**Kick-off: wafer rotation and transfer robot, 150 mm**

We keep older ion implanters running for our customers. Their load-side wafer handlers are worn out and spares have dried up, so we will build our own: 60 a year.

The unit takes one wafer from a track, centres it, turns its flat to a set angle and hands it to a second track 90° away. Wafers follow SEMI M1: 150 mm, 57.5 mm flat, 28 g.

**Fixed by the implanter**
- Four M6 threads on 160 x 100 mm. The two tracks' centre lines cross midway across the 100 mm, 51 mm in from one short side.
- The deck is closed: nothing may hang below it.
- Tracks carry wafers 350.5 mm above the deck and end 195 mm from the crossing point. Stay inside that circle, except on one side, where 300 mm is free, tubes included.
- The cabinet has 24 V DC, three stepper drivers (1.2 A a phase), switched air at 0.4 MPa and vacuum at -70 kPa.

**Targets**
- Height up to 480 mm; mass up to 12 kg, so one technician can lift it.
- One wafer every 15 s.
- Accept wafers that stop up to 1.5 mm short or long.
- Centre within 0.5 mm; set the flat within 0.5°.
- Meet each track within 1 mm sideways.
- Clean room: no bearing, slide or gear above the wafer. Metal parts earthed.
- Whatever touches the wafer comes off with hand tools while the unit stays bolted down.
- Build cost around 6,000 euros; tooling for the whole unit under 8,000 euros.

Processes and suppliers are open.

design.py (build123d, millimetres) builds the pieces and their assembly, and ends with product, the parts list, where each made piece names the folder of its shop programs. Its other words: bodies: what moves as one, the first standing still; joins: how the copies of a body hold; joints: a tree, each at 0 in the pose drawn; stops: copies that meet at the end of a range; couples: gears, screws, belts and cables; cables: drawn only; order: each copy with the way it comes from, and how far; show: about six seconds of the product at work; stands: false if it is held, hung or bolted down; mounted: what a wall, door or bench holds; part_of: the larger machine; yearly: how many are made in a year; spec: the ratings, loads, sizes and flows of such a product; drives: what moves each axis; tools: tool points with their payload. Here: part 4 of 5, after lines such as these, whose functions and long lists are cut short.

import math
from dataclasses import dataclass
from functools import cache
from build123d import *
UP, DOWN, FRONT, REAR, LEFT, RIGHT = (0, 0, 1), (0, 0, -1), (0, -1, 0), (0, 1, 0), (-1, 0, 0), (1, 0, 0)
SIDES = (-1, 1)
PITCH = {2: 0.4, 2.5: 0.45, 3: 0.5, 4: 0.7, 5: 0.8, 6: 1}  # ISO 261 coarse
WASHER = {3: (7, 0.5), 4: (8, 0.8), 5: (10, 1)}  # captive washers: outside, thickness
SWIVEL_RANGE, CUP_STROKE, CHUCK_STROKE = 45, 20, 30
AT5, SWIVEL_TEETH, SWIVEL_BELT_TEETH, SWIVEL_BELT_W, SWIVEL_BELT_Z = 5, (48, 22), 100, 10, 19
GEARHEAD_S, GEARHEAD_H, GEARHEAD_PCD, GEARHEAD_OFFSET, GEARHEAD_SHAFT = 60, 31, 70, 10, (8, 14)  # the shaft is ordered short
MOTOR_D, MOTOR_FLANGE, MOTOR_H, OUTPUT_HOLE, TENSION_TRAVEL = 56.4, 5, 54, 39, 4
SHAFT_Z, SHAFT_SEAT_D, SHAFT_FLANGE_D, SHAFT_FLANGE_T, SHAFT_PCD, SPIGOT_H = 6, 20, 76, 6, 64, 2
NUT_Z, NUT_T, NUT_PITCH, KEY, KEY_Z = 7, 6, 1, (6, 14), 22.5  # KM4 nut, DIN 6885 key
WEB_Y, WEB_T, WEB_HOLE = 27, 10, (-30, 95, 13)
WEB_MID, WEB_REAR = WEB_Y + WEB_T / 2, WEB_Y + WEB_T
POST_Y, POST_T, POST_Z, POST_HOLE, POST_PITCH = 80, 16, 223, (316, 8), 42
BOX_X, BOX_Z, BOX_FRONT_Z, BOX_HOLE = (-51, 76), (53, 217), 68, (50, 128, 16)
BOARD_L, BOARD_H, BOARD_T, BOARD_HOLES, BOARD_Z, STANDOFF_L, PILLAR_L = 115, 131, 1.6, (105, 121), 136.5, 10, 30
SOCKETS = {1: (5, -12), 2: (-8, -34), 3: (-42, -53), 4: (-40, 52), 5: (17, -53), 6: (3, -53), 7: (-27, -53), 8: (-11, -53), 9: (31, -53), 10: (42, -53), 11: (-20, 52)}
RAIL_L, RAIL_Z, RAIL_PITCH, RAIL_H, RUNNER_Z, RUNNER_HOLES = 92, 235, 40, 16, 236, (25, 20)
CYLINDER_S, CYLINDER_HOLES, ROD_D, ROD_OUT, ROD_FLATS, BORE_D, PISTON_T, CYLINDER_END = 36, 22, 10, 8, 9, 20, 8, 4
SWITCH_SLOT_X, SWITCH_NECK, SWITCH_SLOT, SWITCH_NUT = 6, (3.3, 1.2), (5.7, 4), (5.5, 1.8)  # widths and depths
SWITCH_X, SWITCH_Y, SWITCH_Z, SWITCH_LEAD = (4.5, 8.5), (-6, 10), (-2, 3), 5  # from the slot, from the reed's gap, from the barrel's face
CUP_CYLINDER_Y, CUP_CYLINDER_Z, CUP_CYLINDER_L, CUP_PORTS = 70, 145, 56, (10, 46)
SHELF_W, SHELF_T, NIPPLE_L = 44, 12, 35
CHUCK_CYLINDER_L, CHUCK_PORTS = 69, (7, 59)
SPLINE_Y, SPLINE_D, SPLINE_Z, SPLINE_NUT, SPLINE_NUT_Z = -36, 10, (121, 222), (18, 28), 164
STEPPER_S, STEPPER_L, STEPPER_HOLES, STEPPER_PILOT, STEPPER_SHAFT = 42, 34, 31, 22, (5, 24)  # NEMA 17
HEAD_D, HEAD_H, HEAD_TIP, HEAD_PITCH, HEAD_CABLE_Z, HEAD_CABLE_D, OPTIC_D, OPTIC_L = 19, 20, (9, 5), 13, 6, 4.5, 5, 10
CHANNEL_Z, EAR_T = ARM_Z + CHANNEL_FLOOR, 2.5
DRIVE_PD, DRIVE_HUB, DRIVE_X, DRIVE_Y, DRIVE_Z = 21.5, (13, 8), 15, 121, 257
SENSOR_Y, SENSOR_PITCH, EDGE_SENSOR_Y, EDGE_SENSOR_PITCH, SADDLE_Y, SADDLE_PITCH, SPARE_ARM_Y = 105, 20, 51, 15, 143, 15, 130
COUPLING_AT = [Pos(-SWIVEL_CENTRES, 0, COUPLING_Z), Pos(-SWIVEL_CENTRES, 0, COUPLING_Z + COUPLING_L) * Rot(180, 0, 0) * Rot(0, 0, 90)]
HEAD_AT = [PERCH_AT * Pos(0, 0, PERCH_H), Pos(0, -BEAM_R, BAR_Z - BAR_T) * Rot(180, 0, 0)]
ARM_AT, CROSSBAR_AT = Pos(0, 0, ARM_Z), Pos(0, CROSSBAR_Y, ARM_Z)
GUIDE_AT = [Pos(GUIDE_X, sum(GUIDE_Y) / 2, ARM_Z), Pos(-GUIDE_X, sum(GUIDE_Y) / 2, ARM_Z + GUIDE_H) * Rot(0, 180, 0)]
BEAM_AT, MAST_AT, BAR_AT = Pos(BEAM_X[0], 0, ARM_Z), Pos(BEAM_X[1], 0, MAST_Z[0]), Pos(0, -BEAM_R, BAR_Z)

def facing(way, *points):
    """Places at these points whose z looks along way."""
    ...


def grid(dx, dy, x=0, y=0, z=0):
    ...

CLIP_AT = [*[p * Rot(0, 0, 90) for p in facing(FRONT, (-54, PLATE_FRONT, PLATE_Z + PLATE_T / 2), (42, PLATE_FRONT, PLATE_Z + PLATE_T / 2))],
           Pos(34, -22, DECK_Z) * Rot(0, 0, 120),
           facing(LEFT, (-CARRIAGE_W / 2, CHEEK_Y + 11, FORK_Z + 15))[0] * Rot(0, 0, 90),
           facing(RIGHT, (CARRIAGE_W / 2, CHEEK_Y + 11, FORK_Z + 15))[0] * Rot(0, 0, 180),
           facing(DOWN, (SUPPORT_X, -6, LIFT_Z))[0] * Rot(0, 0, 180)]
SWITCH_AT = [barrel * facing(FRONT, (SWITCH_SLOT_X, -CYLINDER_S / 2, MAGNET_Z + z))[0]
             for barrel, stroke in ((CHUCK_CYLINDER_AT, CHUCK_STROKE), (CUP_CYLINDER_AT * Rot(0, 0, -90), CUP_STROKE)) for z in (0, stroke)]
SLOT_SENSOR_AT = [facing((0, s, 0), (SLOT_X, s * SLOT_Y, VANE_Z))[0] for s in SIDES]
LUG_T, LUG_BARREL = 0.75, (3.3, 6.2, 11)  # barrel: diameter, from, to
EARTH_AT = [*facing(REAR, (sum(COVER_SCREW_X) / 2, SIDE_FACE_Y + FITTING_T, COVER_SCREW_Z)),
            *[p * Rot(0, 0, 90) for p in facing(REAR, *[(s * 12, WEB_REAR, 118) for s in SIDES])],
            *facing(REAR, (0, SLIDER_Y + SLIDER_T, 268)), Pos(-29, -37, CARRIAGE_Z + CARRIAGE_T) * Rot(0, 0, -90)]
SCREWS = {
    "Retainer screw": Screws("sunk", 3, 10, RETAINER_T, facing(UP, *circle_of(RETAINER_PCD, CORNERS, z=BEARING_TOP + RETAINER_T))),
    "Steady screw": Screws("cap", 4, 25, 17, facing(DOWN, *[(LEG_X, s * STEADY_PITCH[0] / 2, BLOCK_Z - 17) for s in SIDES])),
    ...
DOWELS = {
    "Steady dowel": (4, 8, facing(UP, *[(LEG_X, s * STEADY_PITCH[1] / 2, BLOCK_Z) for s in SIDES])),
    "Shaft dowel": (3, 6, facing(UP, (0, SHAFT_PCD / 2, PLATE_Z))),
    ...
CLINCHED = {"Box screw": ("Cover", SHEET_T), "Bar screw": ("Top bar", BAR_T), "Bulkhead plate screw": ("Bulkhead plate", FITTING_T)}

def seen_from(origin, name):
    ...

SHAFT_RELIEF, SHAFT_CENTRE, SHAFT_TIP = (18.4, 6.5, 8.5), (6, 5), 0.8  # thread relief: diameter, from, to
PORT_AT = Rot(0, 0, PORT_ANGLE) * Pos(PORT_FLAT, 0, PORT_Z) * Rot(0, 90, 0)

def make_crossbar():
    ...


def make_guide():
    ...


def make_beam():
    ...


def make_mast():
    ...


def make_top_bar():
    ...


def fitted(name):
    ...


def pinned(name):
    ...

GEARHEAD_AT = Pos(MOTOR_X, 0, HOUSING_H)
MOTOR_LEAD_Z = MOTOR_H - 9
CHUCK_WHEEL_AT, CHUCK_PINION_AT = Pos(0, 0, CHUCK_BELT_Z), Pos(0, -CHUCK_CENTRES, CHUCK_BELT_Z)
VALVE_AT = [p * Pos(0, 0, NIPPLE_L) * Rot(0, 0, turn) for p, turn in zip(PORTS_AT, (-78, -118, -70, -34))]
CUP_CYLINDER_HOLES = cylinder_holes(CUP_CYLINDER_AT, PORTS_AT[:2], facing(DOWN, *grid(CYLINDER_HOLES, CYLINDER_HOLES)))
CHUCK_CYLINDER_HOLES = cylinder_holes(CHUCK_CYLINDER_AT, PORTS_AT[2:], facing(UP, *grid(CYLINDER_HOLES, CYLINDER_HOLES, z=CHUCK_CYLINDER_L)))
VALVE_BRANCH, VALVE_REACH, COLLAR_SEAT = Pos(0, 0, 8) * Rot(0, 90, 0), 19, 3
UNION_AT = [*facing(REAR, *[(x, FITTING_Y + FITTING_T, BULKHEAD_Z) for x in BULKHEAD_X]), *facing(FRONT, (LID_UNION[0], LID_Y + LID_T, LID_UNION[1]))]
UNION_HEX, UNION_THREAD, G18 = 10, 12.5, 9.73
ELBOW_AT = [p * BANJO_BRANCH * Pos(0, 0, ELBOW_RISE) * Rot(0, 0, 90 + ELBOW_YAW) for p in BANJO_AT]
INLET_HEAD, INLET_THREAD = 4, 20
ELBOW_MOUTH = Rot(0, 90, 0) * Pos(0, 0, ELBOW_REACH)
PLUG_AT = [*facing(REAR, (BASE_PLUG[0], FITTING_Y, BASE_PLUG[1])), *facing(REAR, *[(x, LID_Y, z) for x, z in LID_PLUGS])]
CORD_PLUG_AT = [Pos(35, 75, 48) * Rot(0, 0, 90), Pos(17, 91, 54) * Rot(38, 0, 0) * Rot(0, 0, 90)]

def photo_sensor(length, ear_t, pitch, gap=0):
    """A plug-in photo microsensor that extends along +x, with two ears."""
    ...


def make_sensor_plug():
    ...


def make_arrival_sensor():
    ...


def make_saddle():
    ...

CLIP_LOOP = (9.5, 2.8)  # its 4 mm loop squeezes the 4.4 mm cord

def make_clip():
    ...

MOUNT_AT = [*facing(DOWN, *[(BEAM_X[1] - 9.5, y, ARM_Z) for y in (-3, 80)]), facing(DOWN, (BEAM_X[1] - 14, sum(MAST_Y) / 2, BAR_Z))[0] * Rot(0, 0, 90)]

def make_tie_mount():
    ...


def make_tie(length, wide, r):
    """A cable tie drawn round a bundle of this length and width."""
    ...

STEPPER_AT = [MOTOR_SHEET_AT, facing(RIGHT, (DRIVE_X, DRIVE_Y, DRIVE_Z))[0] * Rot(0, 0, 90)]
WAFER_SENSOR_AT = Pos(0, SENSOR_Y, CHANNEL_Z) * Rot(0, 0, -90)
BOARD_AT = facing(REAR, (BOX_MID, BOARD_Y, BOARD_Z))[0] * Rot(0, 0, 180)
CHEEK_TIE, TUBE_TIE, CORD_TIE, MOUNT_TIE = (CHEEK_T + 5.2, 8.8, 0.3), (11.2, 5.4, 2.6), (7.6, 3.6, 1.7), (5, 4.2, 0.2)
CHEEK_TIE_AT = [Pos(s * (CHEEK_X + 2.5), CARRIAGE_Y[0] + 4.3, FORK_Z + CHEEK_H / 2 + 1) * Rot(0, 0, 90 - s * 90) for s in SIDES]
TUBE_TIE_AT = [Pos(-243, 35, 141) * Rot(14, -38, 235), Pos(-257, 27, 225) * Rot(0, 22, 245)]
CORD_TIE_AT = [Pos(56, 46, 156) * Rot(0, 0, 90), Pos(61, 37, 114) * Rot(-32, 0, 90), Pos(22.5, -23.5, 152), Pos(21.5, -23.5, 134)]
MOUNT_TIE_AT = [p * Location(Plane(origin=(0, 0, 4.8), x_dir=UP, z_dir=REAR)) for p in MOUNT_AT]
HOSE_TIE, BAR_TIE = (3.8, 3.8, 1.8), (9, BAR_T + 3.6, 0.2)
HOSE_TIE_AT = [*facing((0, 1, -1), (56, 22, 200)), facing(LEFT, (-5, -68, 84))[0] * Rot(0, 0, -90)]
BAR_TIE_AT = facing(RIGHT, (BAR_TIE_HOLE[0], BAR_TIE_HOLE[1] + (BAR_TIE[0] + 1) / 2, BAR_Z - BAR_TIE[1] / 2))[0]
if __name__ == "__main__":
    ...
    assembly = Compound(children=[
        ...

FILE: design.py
        WAFER_SENSOR_AT * photo_sensor(17, EAR_T, SENSOR_PITCH),  # Wafer sensor-1
        WAFER_SENSOR_AT * make_sensor_plug(),  # Wafer sensor plug-1
        Pos(0, EDGE_SENSOR_Y, CHANNEL_Z) * make_arrival_sensor(),  # Arrival sensor-1
        Pos(0, SADDLE_Y, CHANNEL_Z) * make_saddle(),  # Saddle-1
        CROSSBAR_AT * make_crossbar(),  # Crossbar-1
        *[p * make_guide() for p in GUIDE_AT],  # Guide
        BEAM_AT * make_beam(),  # Beam-1
        MAST_AT * make_mast(),  # Mast-1
        BAR_AT * make_top_bar(),  # Top bar-1
        *[p * make_clip() for p in CLIP_AT],  # Clip
        *[p * make_tie_mount() for p in MOUNT_AT],  # Tie mount
        *[p * make_tie(*CHEEK_TIE) for p in CHEEK_TIE_AT],  # Cheek tie
        *[p * make_tie(*TUBE_TIE) for p in TUBE_TIE_AT],  # Tube tie
        *[p * make_tie(*CORD_TIE) for p in CORD_TIE_AT],  # Cord tie
        *[p * make_tie(*MOUNT_TIE) for p in MOUNT_TIE_AT],  # Mount tie
        *[p * make_tie(*HOSE_TIE) for p in HOSE_TIE_AT],  # Hose tie
        BAR_TIE_AT * make_tie(*BAR_TIE),  # Bar tie-1
        *pinned("Shaft dowel"),  # Shaft dowel
        *pinned("Ring dowel"),  # Ring dowel
        *pinned("Side plate dowel"),  # Side plate dowel
        *pinned("Post dowel"),  # Post dowel
        *pinned("Crossbar dowel"),  # Crossbar dowel
        *pinned("Beam dowel"),  # Beam dowel
        *pinned("Stop pin"),  # Stop pin
        *pinned("Steady dowel"),  # Steady dowel
        *pinned("Cup dowel"),  # Cup dowel
        *pinned("Web dowel"),  # Web dowel
        *pinned("Arm dowel"),  # Arm dowel
        *pinned("Shelf dowel"),  # Shelf dowel
        *pinned("Hanger dowel"),  # Hanger dowel
        *pinned("Cap dowel"),  # Cap dowel
        *fitted("Retainer screw"),  # Retainer screw
        *fitted("Steady screw"),  # Steady screw
        *fitted("Gearhead screw"),  # Gearhead screw
        *fitted("Jack screw"),  # Jack screw
        *fitted("Tray front screw"),  # Tray front screw
        *fitted("Tray rear screw"),  # Tray rear screw
        *fitted("Bulkhead plate screw"),  # Bulkhead plate screw
        *fitted("Sensor block screw"),  # Sensor block screw
        *fitted("Slot sensor screw"),  # Slot sensor screw
        *fitted("Shaft screw"),  # Shaft screw
        *fitted("Ring screw"),  # Ring screw
        *fitted("Vane screw"),  # Vane screw
        *fitted("Side plate screw"),  # Side plate screw
        *fitted("Web screw"),  # Web screw
        *fitted("Rail screw"),  # Rail screw
        *fitted("Shelf screw"),  # Shelf screw
        *fitted("Cup cylinder screw"),  # Cup cylinder screw
        *fitted("Slider screw"),  # Slider screw
        *fitted("Rod screw"),  # Rod screw
        *fitted("Hanger screw"),  # Hanger screw
        *fitted("Chuck cylinder screw"),  # Chuck cylinder screw
        *fitted("Switch screw"),  # Switch screw
        *fitted("Holder screw"),  # Holder screw
        *fitted("Spline nut set screw"),  # Spline nut set screw
        *fitted("Support screw"),  # Support screw
        *fitted("Flange screw"),  # Flange screw
        *fitted("Socket screw"),  # Socket screw
        *fitted("Cup screw"),  # Cup screw
        *fitted("Spline screw"),  # Spline screw
        *fitted("Spline set screw"),  # Spline set screw
        *fitted("Gland screw"),  # Gland screw
        *fitted("Chuck motor screw"),  # Chuck motor screw
        *fitted("Motor sheet screw"),  # Motor sheet screw
        *fitted("Cheek screw"),  # Cheek screw
        *fitted("Bridge screw"),  # Bridge screw
        *fitted("Perch screw"),  # Perch screw
        *fitted("Lower head screw"),  # Lower head screw
        *fitted("Upper head screw"),  # Upper head screw
        *fitted("Optic set screw"),  # Optic set screw
        *fitted("Chuck set screw"),  # Chuck set screw
        *fitted("Post screw"),  # Post screw
        *fitted("Arm screw"),  # Arm screw
        *fitted("Crossbar screw"),  # Crossbar screw
        *fitted("Guide screw"),  # Guide screw
        *fitted("Beam screw"),  # Beam screw
        *fitted("Mast screw"),  # Mast screw
        *fitted("Bar screw"),  # Bar screw
        *fitted("Channel screw"),  # Channel screw
        *fitted("Sheave set screw"),  # Sheave set screw
        *fitted("Drive set screw"),  # Drive set screw
        *fitted("Drive motor screw"),  # Drive motor screw
        *fitted("Drive plate screw"),  # Drive plate screw
        *fitted("Cover screw"),  # Cover screw
        *fitted("Tie screw"),  # Tie screw
        *fitted("Plate screw"),  # Plate screw
        *fitted("Base earth screw"),  # Base earth screw
        *fitted("Earth screw"),  # Earth screw
        *fitted("Box screw"),  # Box screw
        *fitted("Lid screw"),  # Lid screw
        *fitted("Clip screw"),  # Clip screw
        *fitted("Deck screw"),  # Deck screw
        *fitted("Cheek clip screw"),  # Cheek clip screw
        *fitted("Lift clip screw"),  # Lift clip screw
        *fitted("Coupling set screw"),  # Coupling set screw
        *fitted("Chuck wheel set screw"),  # Chuck wheel set screw
        *fitted("Chuck pinion set screw"),  # Chuck pinion set screw
    ])


# The product
def thread(place, d, z0, z1, male=False, pitch=None):
    return {"male": male, "d": d, "pitch": pitch or PITCH[d], "from": tuple((place * Pos(0, 0, z0)).position), "to": tuple((place * Pos(0, 0, z1)).position)}


HERE = Location()
ALU, SHEET_ALU, STEEL, STEEL_SHEET, STAINLESS = "aluminium 6061-T6", "aluminium 5052-H32", "steel C45", "steel DC01", "stainless steel 303"
CREAM, BLACK = "#e2e1d2 paint", "#2b2d31 anodised aluminium"


def made(material, finish, *names):
    return {name: {"folder": name.lower().replace(" ", "_"), "material": material, "finish": finish} for name in names}


def bought(what, material, finish, grams, *threads, **more):
    return {"bought": what, "material": material, "finish": finish, "grams": grams, **({"threads": list(threads)} if threads else {}), **more}


def bought_screw(s):
    if s.kind == "washer":
        tip = WASHER[s.d][1] - s.length
        return bought(f"socket cap screw M{s.d}x{s.length} with captive washer", "steel", s.finish, round(0.0062 * s.d ** 2 * (s.length + 3 * s.d), 1), thread(HERE, s.d, 0, tip, True))
    standard = {"cap": "ISO4762", "pan": "ISO7045", "sunk": "ISO10642", "set": "ISO4026"}[s.kind]
    return {"bought": f"{standard} M{s.d}x{s.length}", "finish": s.finish}


def set_thread(name, origin):
    s = SCREWS[name]
    return thread(seen_from(origin, name)[0], s.d, 1, -s.length)


GEARMOTOR = "geared stepper motor PH266-01GK, 6 V 1.2 A, 0.5 N m, with 60 mm spur gearbox 9:1, short D shaft 8 x 14"
STEPPER = "NEMA stepper motor 17, 42 x 34, D shaft 5, 1.2 A, 0.26 N m"
RAIL = "profile rail and carriage miniature 15, standard, 92 long, 4.61 kN"
SPLINE = "ball spline 10 x 101 with round nut, keyway 3 x 8, light preload, shaft end with a flat and tapped M5"
SWIVEL_BALL = "angular contact ball bearing 7005, 25 x 47 x 12, sealed, of a matched pair DB with light preload"
CUP_AIR, CHUCK_AIR = (f"compact air cylinder 20 x {stroke} with magnet, bumpers and switch grooves, inside thread M6" for stroke in (CUP_STROKE, CHUCK_STROKE))
VALVE, UNION, BANJO = "one-way flow control valve M5, elbow for 6 mm tube", "push-in bulkhead union M12x1, G1/8 to 6 mm tube", "push-in banjo elbow G1/8, 6 mm tube"
SLOT_SENSOR, WAFER_SENSOR = "slot photo microsensor 24 V 15 mA with plug", "reflective photo microsensor 24 V 15 mA with plug"
VACUUM_FITTING, AXLE_BALL = "push-in fitting M5 with gasket, 4 mm tube", "flanged ball bearing F683ZZ, 3 x 7 x 3"

PIECES = {
    **made("aluminium A356", CREAM, "Base"),
    **made(ALU, CREAM, "Swivel plate", "Right side plate", "Left side plate", "Web"),
    **made(STEEL_SHEET, CREAM, "Bulkhead plate", "Cover", "Box"),
    **made(STEEL, CREAM, "Fitting bracket"),
    **made(SHEET_ALU, CREAM, "Lid"),
    **made(ALU, BLACK, "Ring", "Sensor block", "Post", "Shelf", "Slider", "Lift plate", "Support", "Cap", "Flange", "Bush socket", "Cup", "Spline holder", "Carriage", "Gland",
           "Cheek", "Head", "Arm", "Sheave", "Twin sheave", "Drive sheave", "Crossbar", "Beam"),
    **made(SHEET_ALU, BLACK, "Bridge"),
    **made(STEEL_SHEET, "blackened steel", "Motor sheet", "Drive plate", "Top bar"),
    **made(STEEL, "blackened steel", "Retainer"),
    **made(ALU, "aluminium", "Tension plate", "Steady", "Tray"),
    **made(STEEL, "blackened steel", "Swivel shaft", "Vane", "Perch", "Mast"),
    **made(STAINLESS, "stainless steel", "Outer spacer", "Inner spacer", "Spindle spacer", "Spindle sleeve", "Rod button", "Pinion pin"),
    **made("stainless steel 420", "ground steel", "Spindle", "Axle"),
    **made(ALU, "#c9c2ab nickel", "Chuck"),
    **made("acetal (POM)", "white plastic", "Guide"),
    **made("acetal (POM)", "black plastic", "Bush", "Optic sleeve"),
    **made("FR4", "green", "Board"),
    **made(STEEL, "blackened steel", "Spline key"),
    **{f"{joint} bearing {ring} ring": {"bought": size} for joint, size in (("Pinion", "BEARING 688"), ("Spindle", "BEARING 6800")) for ring in ("outer", "inner")},
    "Swivel bearing outer ring": bought(SWIVEL_BALL, "bearing steel", "ground steel", 50),
    "Swivel bearing inner ring": bought(SWIVEL_BALL, "bearing steel", "ground steel", 26),
    "Axle bearing outer ring": bought(AXLE_BALL, "bearing steel", "ground steel", 0.35),
    "Axle bearing inner ring": bought(AXLE_BALL, "bearing steel", "ground steel", 0.15),
    "Gearhead": bought(GEARMOTOR, "die-cast aluminium", "#111214 paint", 280),
    "Swivel motor": bought(GEARMOTOR, "laminated steel", "#1c1e22 paint", 600),
    "Gearhead shaft": bought(GEARMOTOR, "steel", "ground steel", 18),
    "Stepper caps": bought(STEPPER, "die-cast aluminium", "aluminium", 60, *[thread(p, 3, 0, -4.5) for p in facing(UP, *grid(STEPPER_HOLES, STEPPER_HOLES))]),
    "Stepper stack": bought(STEPPER, "laminated steel", "black paint", 152),
    "Stepper shaft": bought(STEPPER, STAINLESS, "ground steel", 8),
    "Coupling hub": bought("hub of an Oldham coupling 26 x 25.6, 6 N m, for 1 mm of offset, bore 8", "aluminium", "aluminium", 10, set_thread("Coupling set screw", COUPLING_AT[0])),
    "Coupling disc": bought("slotted disc of an Oldham coupling 26 x 25.6, 6 N m", "POM", "black plastic", 5),
    "Swivel pinion": bought("steel timing pulley AT5 with flanges, 22 teeth, 10 mm belt, bore 10 H7", STEEL, "blackened steel", 85),
    "Swivel wheel": bought("timing pulley AT5, 48 teeth, 10 mm belt, bore 20, keyway", ALU, "aluminium", 132),
    "Swivel belt": bought("timing belt AT5 with steel cords, 10 wide, endless, 500 long, 100 teeth", "polyurethane", "black rubber", 17, flexible=True),
    "Chuck pinion": bought("brass timing pulley GT2 with long hub, 20 teeth, 6 mm belt, bore 5", "brass", "brass", 20, set_thread("Chuck pinion set screw", CHUCK_PINION_AT)),
    "Chuck wheel": bought("timing pulley GT2, 72 teeth, 6 mm belt, stepped bore 10 and 28", ALU, BLACK, 29, set_thread("Chuck wheel set screw", CHUCK_WHEEL_AT)),
    "Chuck belt": bought("timing belt round-tooth 2 mm, 6 wide, endless, 240 long, 120 teeth", "rubber", "black rubber", 1.8, flexible=True),
    "Track belt": bought("round drive belt 2 mm, endless, 435 long, antistatic", "polyurethane", "black rubber", 1.6, flexible=True),
    "Drive belt": bought("round drive belt 2 mm, endless, 240 long, antistatic", "polyurethane", "black rubber", 0.9, flexible=True),
    "Key": bought("parallel key DIN6885 A 6 x 6 x 14, steel C45", "steel C45", "steel", 3.5),
    "Shaft nut": bought("bearing lock nut KM4, M20x1", "steel", "steel", 20, thread(HERE, SHAFT_SEAT_D, 0, NUT_T, pitch=NUT_PITCH)),
    "Circlip": bought("shaft circlip DIN 471 10 x 1, groove 9.6 x 1.1", "spring steel", "black steel", 0.4, flexible=True),
    "Wave washer": bought("wave spring washer for bearing 626, 18.6 x 15.3 x 0.25, 25 N", "spring steel", "bright steel", 0.17, flexible=True),
    "Gland seal": bought("rotary shaft seal 10 x 16 x 4, FKM lip, filled with vacuum grease", "rubber FKM", "black rubber", 1),
    "Chuck seal": {"bought": "ORING 5.5x1.5", "material": "rubber FKM"},
    "Rail": bought(RAIL, "bearing steel", "ground steel", 98),
    "Runner": bought(RAIL, "bearing steel", "ground steel", 59, *[thread(p, 3, 0, -4) for p in facing(UP, *grid(*RUNNER_HOLES, z=RAIL_H))]),
    "Spline nut": bought(SPLINE, "bearing steel", "ground steel", 32),
    "Spline shaft": bought(SPLINE, "bearing steel", "ground steel", 58, thread(Pos(0, 0, SPLINE_Z[1] - SPLINE_Z[0]), 5, 0, -10)),
    "Cup cylinder": bought(CUP_AIR, "aluminium", "aluminium", 145, *[thread(p, d, 0, -depth) for p, d, depth in CUP_CYLINDER_HOLES]),
    "Cup piston": bought(CUP_AIR, "stainless steel", "stainless steel", 38, thread(Pos(0, 0, CUP_CYLINDER_L + ROD_OUT), 6, 0, -12)),
    "Chuck cylinder": bought(CHUCK_AIR, "aluminium", "#d8d8d4 aluminium", 178, *[thread(p, d, 0, -depth) for p, d, depth in CHUCK_CYLINDER_HOLES]),
    "Chuck piston": bought(CHUCK_AIR, "stainless steel", "stainless steel", 46, thread(Pos(0, 0, CHUCK_CYLINDER_L + ROD_OUT), 6, 0, -12)),
    "Reed switch": bought("cylinder reed switch 24 V 20 mA, 16 long, for a 4 mm groove", "PBT", "black plastic", 1),
    "Switch clamp": bought("mounting clamp for a cylinder switch, M3", "PA6-GF30", "black plastic", 0.6),
    "Switch nut": bought("square nut DIN 562 M3", "steel", "zinc steel", 0.3, thread(HERE, 3, 0, -SWITCH_NUT[1])),
    "Nipple": bought("extension nipple M5 x 35 with gasket", "brass", "#3b3b38 nickel", 13, thread(HERE, 5, 0, -4, True), thread(Pos(0, 0, NIPPLE_L), 5, 0, -5)),
    "Valve needle": bought(VALVE, "brass", "nickel", 6, thread(HERE, 5, 0, -4, True)),
    "Valve body": bought(VALVE, "PBT", "#45484b plastic", 2.5),
    "Valve collar": bought(VALVE, "POM", "#5f8fcb plastic", 0.2),
    "Vacuum fitting": bought(VACUUM_FITTING, "brass", "nickel", 4, thread(HERE, 5, 0, -4, True)),
    "Vacuum collar": bought(VACUUM_FITTING, "POM", "#d9541e plastic", 0.1),
    "Union": bought(UNION, "brass", "brass", 20, thread(HERE, 12, 0, UNION_THREAD, True, 1), thread(HERE, G18, -UNION_HEX, 7 - UNION_HEX, pitch=0.907)),
    "Vacuum inlet": bought("push-in bulkhead union M12x1, 4 mm tube at both ends", "brass", "nickel", 18, thread(HERE, 12, 0, INLET_THREAD, True, 1)),
    "Union nut": bought("bulkhead nut M12x1", "brass", "brass", 3, thread(HERE, 12, 0, 4, pitch=1)),
    "Union collar": bought(UNION, "POM", "#d8342c plastic", 0.2),
    "Banjo bolt": bought(BANJO, "brass", "brass", 20, thread(HERE, G18, 0, -6, True, 0.907)),
    "Banjo": bought(BANJO, "PBT", "#45484b plastic", 5),
    "Banjo collar": bought(BANJO, "POM", "#d8342c plastic", 0.2),
    "Elbow": bought("plug-in elbow, 6 mm stem to 6 mm tube", "PBT", "#2a2b2d plastic", 3),
    "Slot sensor": bought(SLOT_SENSOR, "PC", "black plastic", 3),
    "Slot sensor plug": bought(SLOT_SENSOR, "PA6", "#efead2 plastic", 1),
    "Wafer sensor": bought(WAFER_SENSOR, "PC", "black plastic", 3),
    "Wafer sensor plug": bought(WAFER_SENSOR, "PA6", "#efead2 plastic", 1),
    "Arrival sensor": bought("flange-mount reflective photo sensor 24 V 15 mA", "PC", "black plastic", 2),
    "Emitter": bought("infrared emitter 940 nm 20 mA, 5 mm can with lens", "steel", "nickel", 0.8),
    "Receiver": bought("phototransistor, 5 mm can with lens", "steel", "nickel", 0.8),
    "Panel plug": bought("nylon panel connector, 12 poles, 5 A, snap-in", "PA6", "#dcdcb4 plastic", 6),
    "Signal plug": bought("nylon panel connector, 15 poles, 5 A, snap-in", "PA6", "#dcdcb4 plastic", 7),
    "Motor plug": bought("nylon panel connector, 9 poles, 5 A, snap-in", "PA6", "#dcdcb4 plastic", 5),
    "Cord plug": bought("nylon cable plug, 6 poles, 5 A", "PA6", "#b9b676 plastic", 8),
    "Reed plug": bought("nylon cable plug, 4 poles, 5 A", "PA6", "#b9b676 plastic", 6),
    "Earth lug": bought("ring terminal M4, bare, for 0.5 to 1.5 mm2", "copper", "tin", 0.5),
    "Grommet": bought("rubber grommet for a 16 mm hole, 16 x 12", "rubber", "black rubber", 1),
    "Lead bush": bought("rubber cable bush for a 4.5 mm hole", "rubber", "black rubber", 0.1),
    "Saddle": bought("cable saddle 4 mm", "PA6", "black plastic", 0.4),
    "Clip": bought("P-clip 4 mm, band 9 wide, plated steel, M4", "steel", "zinc steel", 1.6),
    "Tie mount": bought("self-adhesive tie mount 19 x 19", "PA6", "#e8e2b8 plastic", 0.8),
    **{name: bought("cable tie 2.5 wide", "PA6", "white plastic", 0.2, flexible=True) for name in ("Cheek tie", "Tube tie", "Cord tie", "Hose tie")},
    **{name: bought("cable tie 2.5 wide, black", "PA6", "black plastic", 0.2, flexible=True) for name in ("Mount tie", "Bar tie")},
    "Clinch nut": {"bought": "CLINCH M4"},
    "Small clinch nut": {"bought": "CLINCH M3"},
    "Standoff": {"bought": f"STANDOFF M3x{STANDOFF_L}"},
    "Pillar": bought(f"male-female hexagon pillar M3 x {PILLAR_L}, brass", "brass", "nickel", 7, thread(HERE, 3, 0, -6, True), thread(Pos(0, 0, PILLAR_L), 3, 0, -8)),

    **{name: {"bought": f"ISO2338 {d}x{length}"} for name, (d, length, _) in DOWELS.items()},
    **{name: bought_screw(s) for name, s in SCREWS.items()},
}
PIECES["Swivel shaft"]["threads"] = [thread(HERE, SHAFT_SEAT_D, 0, SHAFT_RELIEF[1], True, NUT_PITCH)]


def copies(text):
    """Names of copies: "Post, Cheek 1 2" gives Post-1, Cheek-1 and Cheek-2; a kind of screw without numbers gives all."""
    out = []
    for entry in text.split(","):
        words = entry.split()
        name, numbers = " ".join(w for w in words if not w.isdigit()), [w for w in words if w.isdigit()]
        out += [f"{name}-{n}" for n in numbers or range(1, len(SCREWS[name].places) + 1 if name in SCREWS else 2)]
    return out


BODIES = {
    "base": copies("Base"),
    "swivel rotor": copies("Gearhead shaft, Coupling hub 1 2, Coupling disc, Coupling set screw, Swivel pinion, Pinion pin, Pinion bearing inner ring 1 2"),
    "frame": copies("""Swivel shaft, Swivel bearing inner ring 1 2, Inner spacer, Swivel wheel, Key, Shaft nut, Shaft screw, Ring, Ring screw, Vane 1 2, Vane screw,
        Swivel plate, Right side plate, Left side plate, Side plate screw, Web, Web screw, Post, Post screw, Cover, Cover screw, Tie screw, Clinch nut 1 2 3 4 5 6,
        Box, Box screw, Grommet, Standoff 1 2 3 4, Board, Pillar 1 2 3 4, Lid, Lid screw, Signal plug, Motor plug, Vacuum inlet, Union nut 3, Cord plug, Reed plug,
        Rail, Rail screw, Shelf, Shelf screw, Cup cylinder, Cup cylinder screw, Reed switch 3 4, Switch clamp 3 4, Switch nut 3 4, Switch screw 3 4, Nipple 1 2, Valve needle 1 2, Valve body 1 2, Valve collar 1 2,
        Arm, Arm screw, Axle bearing outer ring 1 2 3 4, Track belt 1 2, Drive belt, Drive plate, Drive plate screw, Stepper caps 2, Stepper stack 2, Drive motor screw,
        Wafer sensor, Wafer sensor plug, Arrival sensor, Saddle, Channel screw, Crossbar, Crossbar screw, Guide 1 2, Guide screw, Beam, Beam screw, Mast, Mast screw,
        Top bar, Bar screw, Head 2, Optic sleeve 2, Emitter, Lead bush 2, Optic set screw 2, Upper head screw, Clip 1 2 3, Clip screw, Deck screw, Tie mount 1 2 3, Mount tie 1 2 3, Cord tie 1 2,
        Hose tie 1 2, Bar tie, Plate screw, Earth lug 2 3, Earth screw 1 2,
        Shaft dowel, Ring dowel 1 2, Web dowel 1 2, Side plate dowel 1 2 3 4, Shelf dowel 1 2, Post dowel 1 2, Arm dowel 1 2, Crossbar dowel 1 2, Beam dowel 1 2, Stop pin"""),
    "cup": copies("""Slider, Runner, Slider screw, Cup piston, Rod button 1, Rod screw 1, Hanger screw, Flange, Flange screw, Bush socket, Socket screw, Bush, Cap, Support 1 2, Support screw, Lift plate, Cup, Cup screw,
        Chuck cylinder, Chuck cylinder screw, Reed switch 1 2, Switch clamp 1 2, Switch nut 1 2, Switch screw 1 2, Nipple 3 4, Valve needle 3 4, Valve body 3 4, Valve collar 3 4,
        Spline holder, Holder screw, Spline nut, Spline key, Spline nut set screw, Clip 6, Lift clip screw, Cord tie 3 4, Cap dowel 1 2, Hanger dowel 1 2, Cup dowel, Earth lug 4, Earth screw 3"""),
    "carriage": copies("""Carriage, Chuck piston, Rod button 2, Rod screw 2, Spline shaft, Spline screw, Spline set screw, Gland, Gland seal, Gland screw, Vacuum fitting, Vacuum collar, Spindle bearing outer ring 1 2, Spindle spacer, Wave washer,
        Motor sheet, Motor sheet screw, Stepper caps 1, Stepper stack 1, Chuck motor screw, Chuck belt, Cheek 1 2, Cheek screw, Bridge, Bridge screw, Perch, Perch screw,
        Head 1, Optic sleeve 1, Receiver, Lead bush 1, Optic set screw 1, Lower head screw, Clip 4 5, Cheek clip screw, Cheek tie 1 2, Earth lug 5, Earth screw 4"""),
    "chuck": copies("Spindle, Spindle sleeve, Spindle bearing inner ring 1 2, Circlip 1 2, Chuck seal, Chuck, Chuck set screw, Chuck wheel, Chuck wheel set screw"),
    "chuck rotor": copies("Stepper shaft 1, Chuck pinion, Chuck pinion set screw"),
    "rear axle": copies("Axle 2, Axle bearing inner ring 3 4, Sheave 2, Twin sheave, Sheave set screw 2 4"),
    "front axle": copies("Axle 1, Axle bearing inner ring 1 2, Sheave 1 3, Sheave set screw 1 3"),
    "conveyor rotor": copies("Stepper shaft 2, Drive sheave, Drive set screw"),
}


def put(text, way=None, travel=60, **more):
    names = [text] if text.startswith("@") else copies(text)
    return {"put": names, **({"from": way, "travel": travel} if way else {}), **more}


def axis_of(place):
    return tuple(round(v, 6) for v in Plane(place).z_dir)


def drive_in(name, *numbers):
    """Steps that put in these screws, one for each direction."""
    s, ways = SCREWS[name], {}
    for n in numbers or range(1, len(s.places) + 1):
        ways.setdefault(axis_of(s.places[n - 1]), []).append(f"{name}-{n}")
    return [{"put": names, "from": way, "travel": s.length + 15} for way, names in ways.items()]


def group(name, steps, way=None, travel=60, **more):
    return [{"group": name, "steps": steps}, put("@" + name, way, travel, **more)]


def cylinder(name, n):
    """The button goes on while a spanner has room at the rod's flats."""
    return [put(f"{name} cylinder, {name} piston"), put(f"Rod button {n}", UP, 15), *drive_in("Rod screw", n)]


def bearing(joint, n, way, travel):
    return put(f"{joint} bearing outer ring {n}, {joint} bearing inner ring {n}", way, travel)


def optic(name, n, way):
    return group(name.lower(), [put(f"Optic sleeve {n}"), put(name, way, 15)], way, 20)


def reed_switches(low, high, way):
    """The nuts slide in from the ends of the slot; each switch is shifted until it just closes at its end of the stroke, then clamped."""
    return [put(f"Switch nut {low}", DOWN, 15), put(f"Switch nut {high}", UP, 45), put(f"Reed switch {low} {high}", way, 20), put(f"Switch clamp {low} {high}", way, 20),
            *drive_in("Switch screw", low, high)]


def valve(n, way):
    return [put(f"Nipple {n}", way, 50), put(f"Valve needle {n}, Valve body {n}, Valve collar {n}", way, 30)]


def union(n):
    return [put(f"Union {n}, Union collar {n}", FRONT, 30), put(f"Union nut {n}", REAR, 20)]


BASE_STEPS = [
    put("Base"), bearing("Swivel", 1, UP, 50), put("Outer spacer", UP), put("Inner spacer", UP), bearing("Swivel", 2, UP, 30), put("Retainer", UP), *drive_in("Retainer screw"),
    *group("gearmotor", [put("Gearhead, Swivel motor, Gearhead shaft"), put("Coupling hub 2", DOWN, 20), *drive_in("Coupling set screw", 2)], UP, 70),
    *group("pinion block", [
        put("Tension plate"), put("Steady dowel 1 2", DOWN, 15),
        *group("pinion", [put("Pinion pin"), put("Swivel pinion", UP, 35), bearing("Pinion", 2, UP, 20), bearing("Pinion", 1, DOWN, 15)], DOWN, 25),
        put("Coupling hub 1", UP, 30), *drive_in("Coupling set screw", 1), put("Coupling disc", UP, 25)], DOWN, 70),
    *drive_in("Gearhead screw"),
    *[step for n, way in ((1, FRONT), (2, REAR)) for step in group(f"station sensor {n}", [
        put(f"Sensor block {n}"), put(f"Slot sensor {n}, Slot sensor plug {n}", way, 20), *drive_in("Slot sensor screw", 2 * n - 1, 2 * n)], UP, 40)],
    *drive_in("Sensor block screw"),
    # The frame is pressed home while a tube, through the base's lip, bears the lower inner ring.
    *group("frame", [
        put("Swivel plate"),
        *group("upright", [put("Web"), put("Web dowel 1 2", DOWN, 15), put("Side plate dowel 1 2", LEFT, 15), put("Side plate dowel 3 4", RIGHT, 15),
                           put("Left side plate", LEFT, 20), put("Right side plate", RIGHT, 20), *drive_in("Web screw")], UP, 30),
        *drive_in("Side plate screw"), *drive_in("Plate screw"),
        put("Shaft dowel, Ring dowel 1 2, Stop pin", DOWN, 15), put("Swivel shaft", DOWN, 20), *drive_in("Shaft screw"), put("Ring", DOWN, 90), *drive_in("Ring screw"), put("Vane 1 2", DOWN, 30), *drive_in("Vane screw")], UP, 90),
    put("Key", RIGHT, 8), put("Swivel wheel", DOWN, 40), put("Shaft nut", DOWN, 20), put("Swivel belt", in_place="wound"),
    put("Steady", DOWN, 35), *drive_in("Steady screw"),
    *drive_in("Jack screw"),  # it tightens the belt with both bearings in place; then the gearhead's screws are drawn tight
    put("Tray", DOWN, 30), *drive_in("Tray front screw"),
    *group("fittings", [
        put("Bulkhead plate"), put("Small clinch nut 1 2", REAR, 15), *union(1), *union(2),
        *[step for n in (1, 2) for step in (put(f"Banjo bolt {n}, Banjo {n}, Banjo collar {n}", FRONT, 30), put(f"Elbow {n}", axis_of(ELBOW_AT[n - 1]), 30))],
        put("Fitting bracket", RIGHT, 40), *drive_in("Bulkhead plate screw"), put("Panel plug 1", FRONT, 30)], REAR, 60),
    *drive_in("Tray rear screw"), put("Earth lug 1", REAR, 20), *drive_in("Base earth screw"),
]
CARRIAGE_STEPS = [
    put("Spindle"), put("Circlip 2", in_place="opened"), bearing("Spindle", 2, DOWN, 40), put("Spindle sleeve", DOWN, 35), put("Wave washer", DOWN, 35), put("Spindle spacer", DOWN, 35),
    bearing("Spindle", 1, DOWN, 20), put("Circlip 1", in_place="opened"), *group("gland", [put("Gland"), put("Gland seal", UP, 40)], DOWN, 45),
    put("Carriage", UP, 130), *drive_in("Gland screw"), put("Vacuum fitting, Vacuum collar", axis_of(PORT_AT), 20), put("Earth lug 5", UP, 15), *drive_in("Earth screw", 4),
    put("Chuck wheel", UP, 110), *drive_in("Chuck wheel set screw"),
]
FORK_STEPS = [
    *group("chuck motor", [put("Stepper caps 1, Stepper stack 1, Stepper shaft 1"), put("Motor sheet", UP, 30), *drive_in("Chuck motor screw"),
                           put("Chuck pinion", UP, 30), *drive_in("Chuck pinion set screw")], UP, 60),
    put("Chuck belt", in_place="wound"), *drive_in("Motor sheet screw"), put("Cheek 1 2", UP, 30), *drive_in("Cheek screw"), put("Bridge", UP, 20), *drive_in("Bridge screw"),
    *group("lower head", [put("Head 1"), put("Lead bush 1", FRONT, 15), *optic("Receiver", 1, UP), *drive_in("Optic set screw", 1), put("Perch", DOWN, 20), *drive_in("Lower head screw")], UP, 20),
    *drive_in("Perch screw"), put("Clip 4", LEFT, 20), put("Clip 5", RIGHT, 20), *drive_in("Cheek clip screw"),
]
LIFT_STEPS = [
    put("Rail, Runner", REAR, 60), *drive_in("Rail screw", 1, 3), put("Rail screw 2", REAR, 30, aside={"Runner-1": (0, 0, -26)}),
    *group("slider", [put("Slider"), put("Hanger dowel 1 2", UP, 15)], REAR, 60), *drive_in("Slider screw"), put("Earth lug 2 3 4", REAR, 20), *drive_in("Earth screw", 1, 2, 3),
    *group("cup cylinder", [*cylinder("Cup", 1), *reed_switches(3, 4, LEFT),
                            *group("shelf", [put("Shelf"), put("Shelf dowel 1 2", FRONT, 15)], DOWN, 20), *drive_in("Cup cylinder screw")], REAR, 70),
    *drive_in("Shelf screw"), *valve(1, RIGHT), *valve(2, RIGHT),
    put("Clip 3", UP, 20), *drive_in("Deck screw"),
    *group("cup stage", [
        *cylinder("Chuck", 2), *reed_switches(1, 2, FRONT),
        *group("lift plate", [put("Lift plate"), *group("spline", [put("Spline holder"), put("Spline nut, Spline shaft", DOWN, 70), put("Spline key", REAR, 10)], UP, 70),
                              *drive_in("Holder screw"), *drive_in("Spline nut set screw")], UP, 80),
        *drive_in("Chuck cylinder screw"),
        *group("carriage", CARRIAGE_STEPS, RIGHT, 90, aside={"Spline shaft-1": (0, 0, -10)}),
        *drive_in("Spline set screw"), *drive_in("Spline screw"),  # the first finds the flat, and the keyed nut holds the shaft against the second
        *FORK_STEPS,
        *group("cup stand", [put("Cap"), put("Cap dowel 1 2", UP, 20), put("Support 1 2", DOWN, 15), put("Flange", UP, 15), *drive_in("Flange screw")], UP, 150),
        *drive_in("Support screw"),  # with the belt tight, while a setting sleeve in the flange's bore centres the spindle in x and y
        *group("bush", [put("Bush socket"), put("Bush", UP, 20)], UP, 40), *drive_in("Socket screw"), put("Clip 6", DOWN, 15), *drive_in("Lift clip screw"),
        *valve(3, LEFT), *valve(4, LEFT)], path=[(0, 0, 5), (0, -150, 0)]),
    *drive_in("Hanger screw"), put("Cup dowel", UP, 15), put("Cup", UP, 40), *drive_in("Cup screw"), put("Chuck seal", UP, 15), put("Chuck", UP, 50), *drive_in("Chuck set screw"),
]
CONVEYOR_STEPS = [
    *group("post", [put("Post"), put("Post dowel 1 2", FRONT, 15), put("Arm dowel 1 2", UP, 15)], REAR, 40), *drive_in("Post screw"),
    *group("conveyor", [
        put("Arm"), *[bearing("Axle", n, way, 15) for n, way in ((1, LEFT), (2, RIGHT), (3, LEFT), (4, RIGHT))], put("Axle 1 2", RIGHT, 90),
        put("Sheave 1 2", LEFT, 20), put("Sheave 3, Twin sheave", RIGHT, 25), *drive_in("Sheave set screw"),
        put("Wafer sensor, Wafer sensor plug", UP, 20), put("Arrival sensor, Saddle", UP, 20), *drive_in("Channel screw"), put("Crossbar dowel 1 2", DOWN, 15),
        put("Crossbar", DOWN, 20), *drive_in("Crossbar screw")], UP, 40),
    *drive_in("Arm screw"),
    *group("conveyor motor", [put("Stepper caps 2, Stepper stack 2, Stepper shaft 2"), put("Drive plate", RIGHT, 50), *drive_in("Drive motor screw"),
                              put("Drive sheave", RIGHT, 30), *drive_in("Drive set screw")], REAR, 60),
    *drive_in("Drive plate screw"), put("Drive belt", in_place="wound"), put("Track belt 1 2", in_place="wound"), put("Guide 1 2", UP, 30), *drive_in("Guide screw"),
    put("Beam dowel 1 2", UP, 15), put("Beam", UP, 30), *drive_in("Beam screw"),
    *group("sensor arm", [put("Head 2"), put("Lead bush 2", REAR, 15), *optic("Emitter", 2, DOWN), *drive_in("Optic set screw", 2), put("Top bar", UP, 20), *drive_in("Upper head screw"),
                          put("Clinch nut 5 6", DOWN, 15), put("Mast", UP, 20), *drive_in("Bar screw")], RIGHT, 40),
    *drive_in("Mast screw"), put("Tie mount 1 2 3", DOWN, 15),
]
COVER_STEPS = [
    *group("cover", [put("Cover"), put("Clinch nut 1 2 3 4", FRONT, 20)], REAR, 90), *drive_in("Cover screw"), *drive_in("Tie screw"),
    *group("box", [put("Box"), put("Standoff 1 2 3 4", FRONT, 20), put("Grommet", UP, 15)], REAR, 30), *drive_in("Box screw"),
    put("Board", REAR, 50), put("Pillar 1 2 3 4", REAR, 50),
    *group("lid", [put("Lid"), put("Signal plug, Motor plug", FRONT, 30), put("Vacuum inlet", REAR, 30), put("Union nut 3", FRONT, 30)], REAR, 40), *drive_in("Lid screw"),
    put("Clip 1 2", FRONT, 20), *drive_in("Clip screw"), put("Cord plug, Reed plug", DOWN, 20),
    put("Cheek tie 1 2, Tube tie 1 2, Cord tie 1 2 3 4, Hose tie 1 2, Mount tie 1 2 3, Bar tie", in_place="tied"),
]


def at(place, x=0, y=0, z=0):
    return tuple((place * Pos(x, y, z)).position)


def cable(d, finish, *way):
    """A cable through these points; a body's name holds for the points that follow it."""
    body, points = None, []
    for entry in way:
        if isinstance(entry, str):
            body = entry
        else:
            points.append((body, Vector(entry)))
    steps = [(b - a).normalized() for (_, a), (_, b) in zip(points, points[1:])]
    ways = [(a + b).normalized() for a, b in zip([steps[0], *steps], [*steps, steps[-1]])]
    return {"d": d, "finish": finish, "through": [[body, [round(v, 2) for v in p], [round(v, 3) for v in w]] for (body, p), w in zip(points, ways)]}


def coil(low, high, turns, bodies, hand=-1):
    """A coiled cord between two centres: it starts at the front, lies close below and opens upward."""
    count, way = round(4 * turns), []
    for k in range(1, count + 1):
        t, a = k / count, math.pi / 2 * (hand * k - 1)
        centre = Vector(low) + (Vector(high) - Vector(low)) * (0.8 * t + 0.2 * t ** 3)
        way += [bodies[min(int(t * len(bodies)), len(bodies) - 1)], tuple(centre + Vector(math.cos(a), math.sin(a)) * COIL_R)]
    return way


def clipped(n, way=1):
    """The way through a P-clip."""
    return [at(CLIP_AT[n - 1], CLIP_LOOP[0], s * way * 4.5, CLIP_LOOP[1] + 0.05) for s in SIDES]


def tied(place, x, way=1):
    """The way through a cable tie."""
    return [at(place, x, 0, way * z) for z in (-1.2, 1.2)]


def post_way(x):
    """The way from the arm through the post, down inside the frame and under the box's front wall."""
    return [(x, 118, 318), (x, POST_Y + POST_T, POST_HOLE[0]), (x, POST_Y + 1, POST_HOLE[0]), (x - 9, 73, 308), (x - 26, 73, 270), (x - 31, 80, 200), (x - 31, 86, 120), (x - 14, 90, 76), (x - 2, 102, 58), (x, 120, 60)]


def board_socket(n):
    """The way from the box's room into socket n of the board."""
    return [at(BOARD_AT, *SOCKETS[n], z) for z in (19, 9)]


def switch_lead(n):
    """The way out of reed switch n."""
    return [at(SWITCH_AT[n - 1], SWITCH_X[1] + x, SWITCH_LEAD, SWITCH_Z[1] / 2) for x in (-1, 2)]


def earthed(n):
    """The way out of earth lug n."""
    d, _, mouth = LUG_BARREL
    return [at(EARTH_AT[n - 1], mouth + x, 0, d / 2) for x in (-2, 3)]


COIL_R, CORD, LEAD, EARTH_LEAD, SLEEVE = 7.6, 4.4, 3, 1.8, 6.5  # a shrunk sleeve covers the splice of each coiled cord
TUBE, JACKET, WIRE, EARTH = "#f2c31c plastic", "#26272a rubber", "#e9e032 plastic", "#3f8f3a plastic"
VALVE_MOUTH = [p * VALVE_BRANCH * Pos(0, 0, VALVE_REACH) for p in VALVE_AT]
WAY_X, WAY_Z = WEB_HOLE[:2]
SPLICE = (21.5, -23, 129)  # of the chuck lift's switch leads and their coiled cord

# Supply: the host gives 24 V DC, 0.3 A, air at 0.4 MPa and vacuum of -70 kPa. Its cabinet holds the three stepper drivers (24 V, 1.2 A a phase),
# the solenoid valves and the stop circuit, which cuts the drivers, holds both lifts and keeps the vacuum on. There is no brake, encoder or fan.
# Rails: 24 V, 0.3 A from the signal plug to the board and the sensors; 5 V, 40 mA from the board's regulator to emitter and beam amplifier.
# Swivel motor: host driver 1, panel plug (12 poles), six leads of 0.35 mm2. Slot sensors: 24 V and inputs of the host, panel plug.
# Chuck motor: host driver 2, motor plug (9 poles), board, cord plug (6 poles), left coiled cord, 4 x 0.35 mm2 and an earth core.
# Conveyor motor: host driver 3, motor plug, board, lead through the grommet, 4 x 0.35 mm2.
# Emitter: 20 mA from the board, cable along the sensor arm. Receiver: beam amplifier, right coiled cord.
# Chuck lift's reed switches: middle coiled cord, reed plug (4 poles), board. Cup lift's reed switches, wafer and arrival sensor: own leads to the board.
# The board's signals leave by the signal plug (15 poles). The cup lift's flow valves take their tubes straight from the host.
# Earth, 0.5 mm2: a pole of the panel plug to the base, the motor plug's ninth pole to the web; from the web a lead with slack to the slider,
# and through cord plug and coiled cord to the carriage. The host earths 0 V. Screwed faces, bearing seats and the sheaves' grooves are masked bare,
# and the bearings of spindle and axles have conductive grease, so chuck, cup and antistatic belts drain.
CABLES = [
    # Air for the chuck lift
    cable(6, TUBE, "base", at(ELBOW_AT[0] * ELBOW_MOUTH, z=-12), at(ELBOW_AT[0] * ELBOW_MOUTH, z=3), *tied(TUBE_TIE_AT[0], 2.9), (-266, 25, 185), *tied(TUBE_TIE_AT[1], 2.9),
          (-222, 34, 271), (-174, 49, 287), "cup", (-120, 60, 275), (-90, 46, 228), at(VALVE_MOUTH[3], z=16), at(VALVE_MOUTH[3], z=-9)),
    cable(6, TUBE, "base", at(ELBOW_AT[1] * ELBOW_MOUTH, z=-12), at(ELBOW_AT[1] * ELBOW_MOUTH, z=3), *tied(TUBE_TIE_AT[0], -2.9), (-262, 31, 186), *tied(TUBE_TIE_AT[1], -2.9),
          (-219, 32, 265), (-168, 36, 281), "cup", (-110, 42, 259), (-76, 32, 202), at(VALVE_MOUTH[2], z=20), at(VALVE_MOUTH[2], z=-9)),
    # Vacuum for the chuck
    cable(4, TUBE, "carriage", at(PORT_AT, z=4), at(PORT_AT, z=21), (39, -38, 202), (54, -26, 210), (56, -4, 213), "frame", (56, 15, 206), *tied(HOSE_TIE_AT[0], 0), *tied(CORD_TIE_AT[0], -2, -1), *tied(CORD_TIE_AT[1], -2, -1), (66, 8, 99),
          (68, -21, 93), (59, -48, 91), (42, -60, 88), (24, -66, 87), *tied(HOSE_TIE_AT[1], 0), (-30, -66, 86), (-45, -57, 88), (-47, -40, 88), (-35, -20, 88), (WAY_X - 3, 10, WAY_Z - 3),
          (WAY_X - 2.5, WEB_Y, WAY_Z - 2.5), (WAY_X - 2.5, WEB_REAR, WAY_Z - 2.5), (-30, 62, 82), (-23, 88, 62), (-20, 104, 62), at(UNION_AT[2], z=INLET_THREAD + 6), at(UNION_AT[2], z=9)),
    # Swivel motor and slot sensors
    cable(4.5, JACKET, "base", at(GEARHEAD_AT, MOTOR_D / 2 + 2, 0, GEARHEAD_H + MOTOR_LEAD_Z), (-130, 2, 133), (-124, 12, 118), (-130, 24, 100), (-150, 40, 91), at(PLUG_AT[0], -5, 0, -26), at(PLUG_AT[0], -5, 0, -12)),
    cable(3.5, JACKET, "base", at(SLOT_SENSOR_AT[0], -13, 0, 3.5), (-117, -18, 57), (-127, -4, 60), (-129, 22, 68), (-143, 42, 78), at(PLUG_AT[0], 0, 3, -26), at(PLUG_AT[0], 0, 3, -12)),
    cable(3.5, JACKET, "base", at(SLOT_SENSOR_AT[1], -13, 0, 3.5), (-116, 21, 57), (-126, 31, 63), (-140, 45, 75), at(PLUG_AT[0], -5, 4, -26), at(PLUG_AT[0], -5, 4, -12)),
    # Chuck motor
    cable(CORD, JACKET, "frame", at(CORD_PLUG_AT[0], z=13), at(CORD_PLUG_AT[0], z=28), (16, 68, 94), (-16, 56, 98), (WAY_X + 2.5, WEB_REAR + 2, WAY_Z + 2.5), (WAY_X + 2.5, WEB_Y, WAY_Z + 2.5),
          (-28, 0, 92), (-30, -35, 89), (-35, -58, 90), *clipped(1), *coil((-53, -60, 92), (-49, -61, 222), 21, ("frame", "cup", "carriage")),
          "carriage", *clipped(4), (-39, -83, 231), at(CHEEK_TIE_AT[0], 3), (-39, -92, 258)),
    cable(SLEEVE, JACKET, "carriage", (-39.5, -90.5, 243), (-39, -92, 258), (-39, -94, 265)),
    cable(CORD, JACKET, "carriage", (-39, -92, 258), at(CHEEK_TIE_AT[0], 3, 1), (-42, -88, 220), (-45, -79, 205), (-35, -73, 197), at(STEPPER_AT[0], 1 - STEPPER_S / 2, 0, 7 - STEPPER_L)),
    cable(CORD, JACKET, "frame", at(CORD_PLUG_AT[0], z=-13), at(CORD_PLUG_AT[0], z=-22), (37, 90, 19), (39, 112, 34), (39, 121, 58), (39, 124, 76), *board_socket(7)),
    # Receiver
    cable(CORD, JACKET, "frame", *board_socket(4)[::-1], (48, 130, 200), (48, 130, BOX_Z[1]), (52, 122, 234), (54, 100, 237), (55, 74, 222), (55, 57, 196), *tied(CORD_TIE_AT[0], 2, -1), *tied(CORD_TIE_AT[1], 2, -1), (66, 12, 94),
          (68, -19, 88), (65, -48, 87), (57, -63, 89), *clipped(2), *coil((42, -60, 92), (49, -74, 222), 21.25, ("frame", "cup", "carriage")), "carriage", *clipped(5, -1), (39, -83, 252), at(CHEEK_TIE_AT[1], 3), (40, -91, 222)),
    cable(SLEEVE, JACKET, "carriage", (40, -91, 222), (40, -90, 236)),
    cable(3.5, WIRE, "carriage", (40, -91, 222), at(CHEEK_TIE_AT[1], 3, -2), (37, -97, 256), (26, -102, 264), (11, -105, 270), (2, -96, 283), at(HEAD_AT[0], 0, -HEAD_D / 2 - 2, HEAD_CABLE_Z), at(HEAD_AT[0], 0, -1, HEAD_CABLE_Z)),
    # Reed switches
    cable(CORD, JACKET, "frame", at(CORD_PLUG_AT[1], z=13), at(CORD_PLUG_AT[1], z=26), (8, 62, 86), (-16, 52, 91), (WAY_X + 2.5, WEB_REAR + 2, WAY_Z - 2.5), (WAY_X + 2.5, WEB_Y, WAY_Z - 2.5),
          (-22, 2, 89), (-8, -20, 88), (12, -22, 88), *clipped(3, -1), *coil((29, -1, 93), (33, 0, 167), 11.5, ("frame", "cup"), 1),
          "cup", (27, 4.5, 172.5), *clipped(6, -1), (25.5, -17, 172.5), (25, -22.5, 164), *tied(CORD_TIE_AT[2], 1.5, -1), *tied(CORD_TIE_AT[3], 1.5, -1), SPLICE),
    cable(SLEEVE, JACKET, "cup", (22.5, -23.5, 150), (21.5, -23.5, 136)),
    cable(2, JACKET, "cup", *switch_lead(1), (20, -21.5, 124), SPLICE),
    cable(2, JACKET, "cup", *switch_lead(2), (20, -22, 155), *tied(CORD_TIE_AT[2], -2, -1), *tied(CORD_TIE_AT[3], -2, -1), SPLICE),
    cable(CORD, JACKET, "frame", at(CORD_PLUG_AT[1], z=-13), at(CORD_PLUG_AT[1], z=-20), (20, 116, 36), (23, 126, 54), *board_socket(8)),
    *[cable(2, JACKET, "frame", *switch_lead(n + 1), at(SWITCH_AT[n], 15, 5, 6), at(SWITCH_AT[n], 8, -3, 6 + 2 * n), (-22 - 3 * n, 93, 130), (-22 - 3 * n, 93, 76), (-22 - 3 * n, 102, 58), (-24 - 3 * n, 118, 60), (-24 - 3 * n, 122, 80), *board_socket(7 + n)) for n in (2, 3)],
    # Emitter
    cable(3.5, JACKET, "frame", at(HEAD_AT[1], 0, -1, HEAD_CABLE_Z), at(HEAD_AT[1], 0, -HEAD_D / 2 - 2, HEAD_CABLE_Z), (9, -50, 413), (20, -55, 419), *[at(BAR_TIE_AT, 2.6, -1, z) for z in (-1.2, 1.2)], (50, -57, 420), (74, -55, 420), at(MOUNT_AT[2], z=5.4), (98, -55, 412), (100, -53, 396),
          (100, -45, 368), (106, -33, 350), (105, -20, 334), at(MOUNT_AT[0], z=5.4), (94, 38, 329), at(MOUNT_AT[1], z=5.4), (88, 90, 326), (80, 91, 312), (67, 84, 290), (66, 76, 245), (70, 58, 200), (68, 49, 156),
          (70, 30, 108), (70, 22, 70), (68, 33, 36), (66, 60, 16), (66, 90, 16), (62, 116, 34), (55, 126, 60), *board_socket(3)),
    # Wafer sensor, arrival sensor and conveyor motor
    cable(3.5, JACKET, "frame", at(WAFER_SENSOR_AT, -13, 0, 3.5), (0, SADDLE_Y - 4, CHANNEL_Z + 2.2), (0, SADDLE_Y + 4, CHANNEL_Z + 2.2), (0, 156, 337), (0, 158, 327), (0, 146, 320), *post_way(-1), *board_socket(5)),
    cable(2, JACKET, "frame", (0, EDGE_SENSOR_Y + 5, CHANNEL_Z + 1.5), (0, 66, CHANNEL_Z + 3), (9, 88, CHANNEL_Z + 6), (10, SENSOR_Y, CHANNEL_Z + 6.5), (11, 130, CHANNEL_Z + 5), (8, 147, CHANNEL_Z + 4), (5, 156, 337), (4, 157, 327),
          (3, 146, 321), *post_way(2), *board_socket(6)),
    cable(LEAD, JACKET, "frame", at(STEPPER_AT[1], 1 - STEPPER_S / 2, 0, 7 - STEPPER_L), (-11, DRIVE_Y, 229), (0, 123, 222), (25, 128, 228), (44, 130, 229), (52, 130, BOX_Z[1] + 2), (52, 130, 205), *board_socket(11)),
    # From the board to the lid's plugs
    *[cable(5, JACKET, "frame", *board_socket(n)[::-1], at(PLUG_AT[n], z=-20), at(PLUG_AT[n], z=-12)) for n in (1, 2)],
    # Earth
    cable(EARTH_LEAD, EARTH, "base", *earthed(1), (-155, 54, 13), (-146, 57, 15), (-138, 56, 23), (-141, 54, 35), (-150, 51, 58), (-159, 48, 77), at(PLUG_AT[0], 6, 4, -24), at(PLUG_AT[0], 6, 4, -12)),
    cable(EARTH_LEAD, EARTH, "frame", *earthed(2), (-6, 48, 100), (10, 72, 100), (32, 92, 80), (44, 102, 61), (50, 116, 60), at(PLUG_AT[2], 4, 4, -20), at(PLUG_AT[2], 4, 4, -12)),
    cable(EARTH_LEAD, EARTH, "frame", *earthed(3), (19, 44, 99), (27, 45, 110), (28, 44, 150), (30, 46, 195), (34, 62, 215), "cup", (33, 70, 245), (25, 65, 265), *earthed(4)[::-1]),
    cable(EARTH_LEAD, EARTH, "frame", *earthed(3), (16, 48, 96), (21, 63, 89), (23, 69, 64), (23, 70, 34), (27, 70, 24), at(CORD_PLUG_AT[0], -5, 2.5, -20), at(CORD_PLUG_AT[0], -5, 2.5, -13)),
    cable(EARTH_LEAD, EARTH, "carriage", *earthed(5), (-33, -56, 232), (-39, -60, 234), clipped(4)[0]),
]

FITTING_PARTS = [("Elbow", "Banjo", 2), ("Banjo bolt", "Banjo", 2), ("Banjo collar", "Banjo", 2), ("Union collar", "Union", 2), ("Valve needle", "Valve body", 4),
                 ("Valve collar", "Valve body", 4), ("Vacuum collar", "Vacuum fitting", 1)]
DOWEL_SEATS = {"Shaft dowel": "Swivel plate-1", "Ring dowel": "Swivel plate-1", "Web dowel": "Web-1", "Side plate dowel": "Web-1", "Post dowel": "Post-1",
               "Arm dowel": "Post-1", "Crossbar dowel": "Arm-1", "Beam dowel": "Crossbar-1", "Stop pin": "Swivel plate-1", "Shelf dowel": "Shelf-1",
               "Hanger dowel": "Slider-1", "Cap dowel": "Cap-1", "Steady dowel": "Tension plate-1", "Cup dowel": "Flange-1"}
CLINCH_NUTS = copies("Clinch nut 1 2 3 4 5 6, Small clinch nut 1 2")
CLINCH_SHEETS = [f"{sheet}-1" for name, (sheet, _) in CLINCHED.items() for _ in SCREWS[name].places]
AIR_FORCE = round(0.4 * math.pi * BORE_D ** 2 / 4)  # at 0.4 MPa
SWIVEL_STALL = round(0.5 * 9 * 0.81 * SWIVEL_TEETH[0] / SWIVEL_TEETH[1], 1)  # holding torque, gearhead, its efficiency, belt

product = {
    "name": "Wafer rotation transfer robot, 150 mm",
    "yearly": 60,
    "pieces": PIECES,
    "bodies": BODIES,
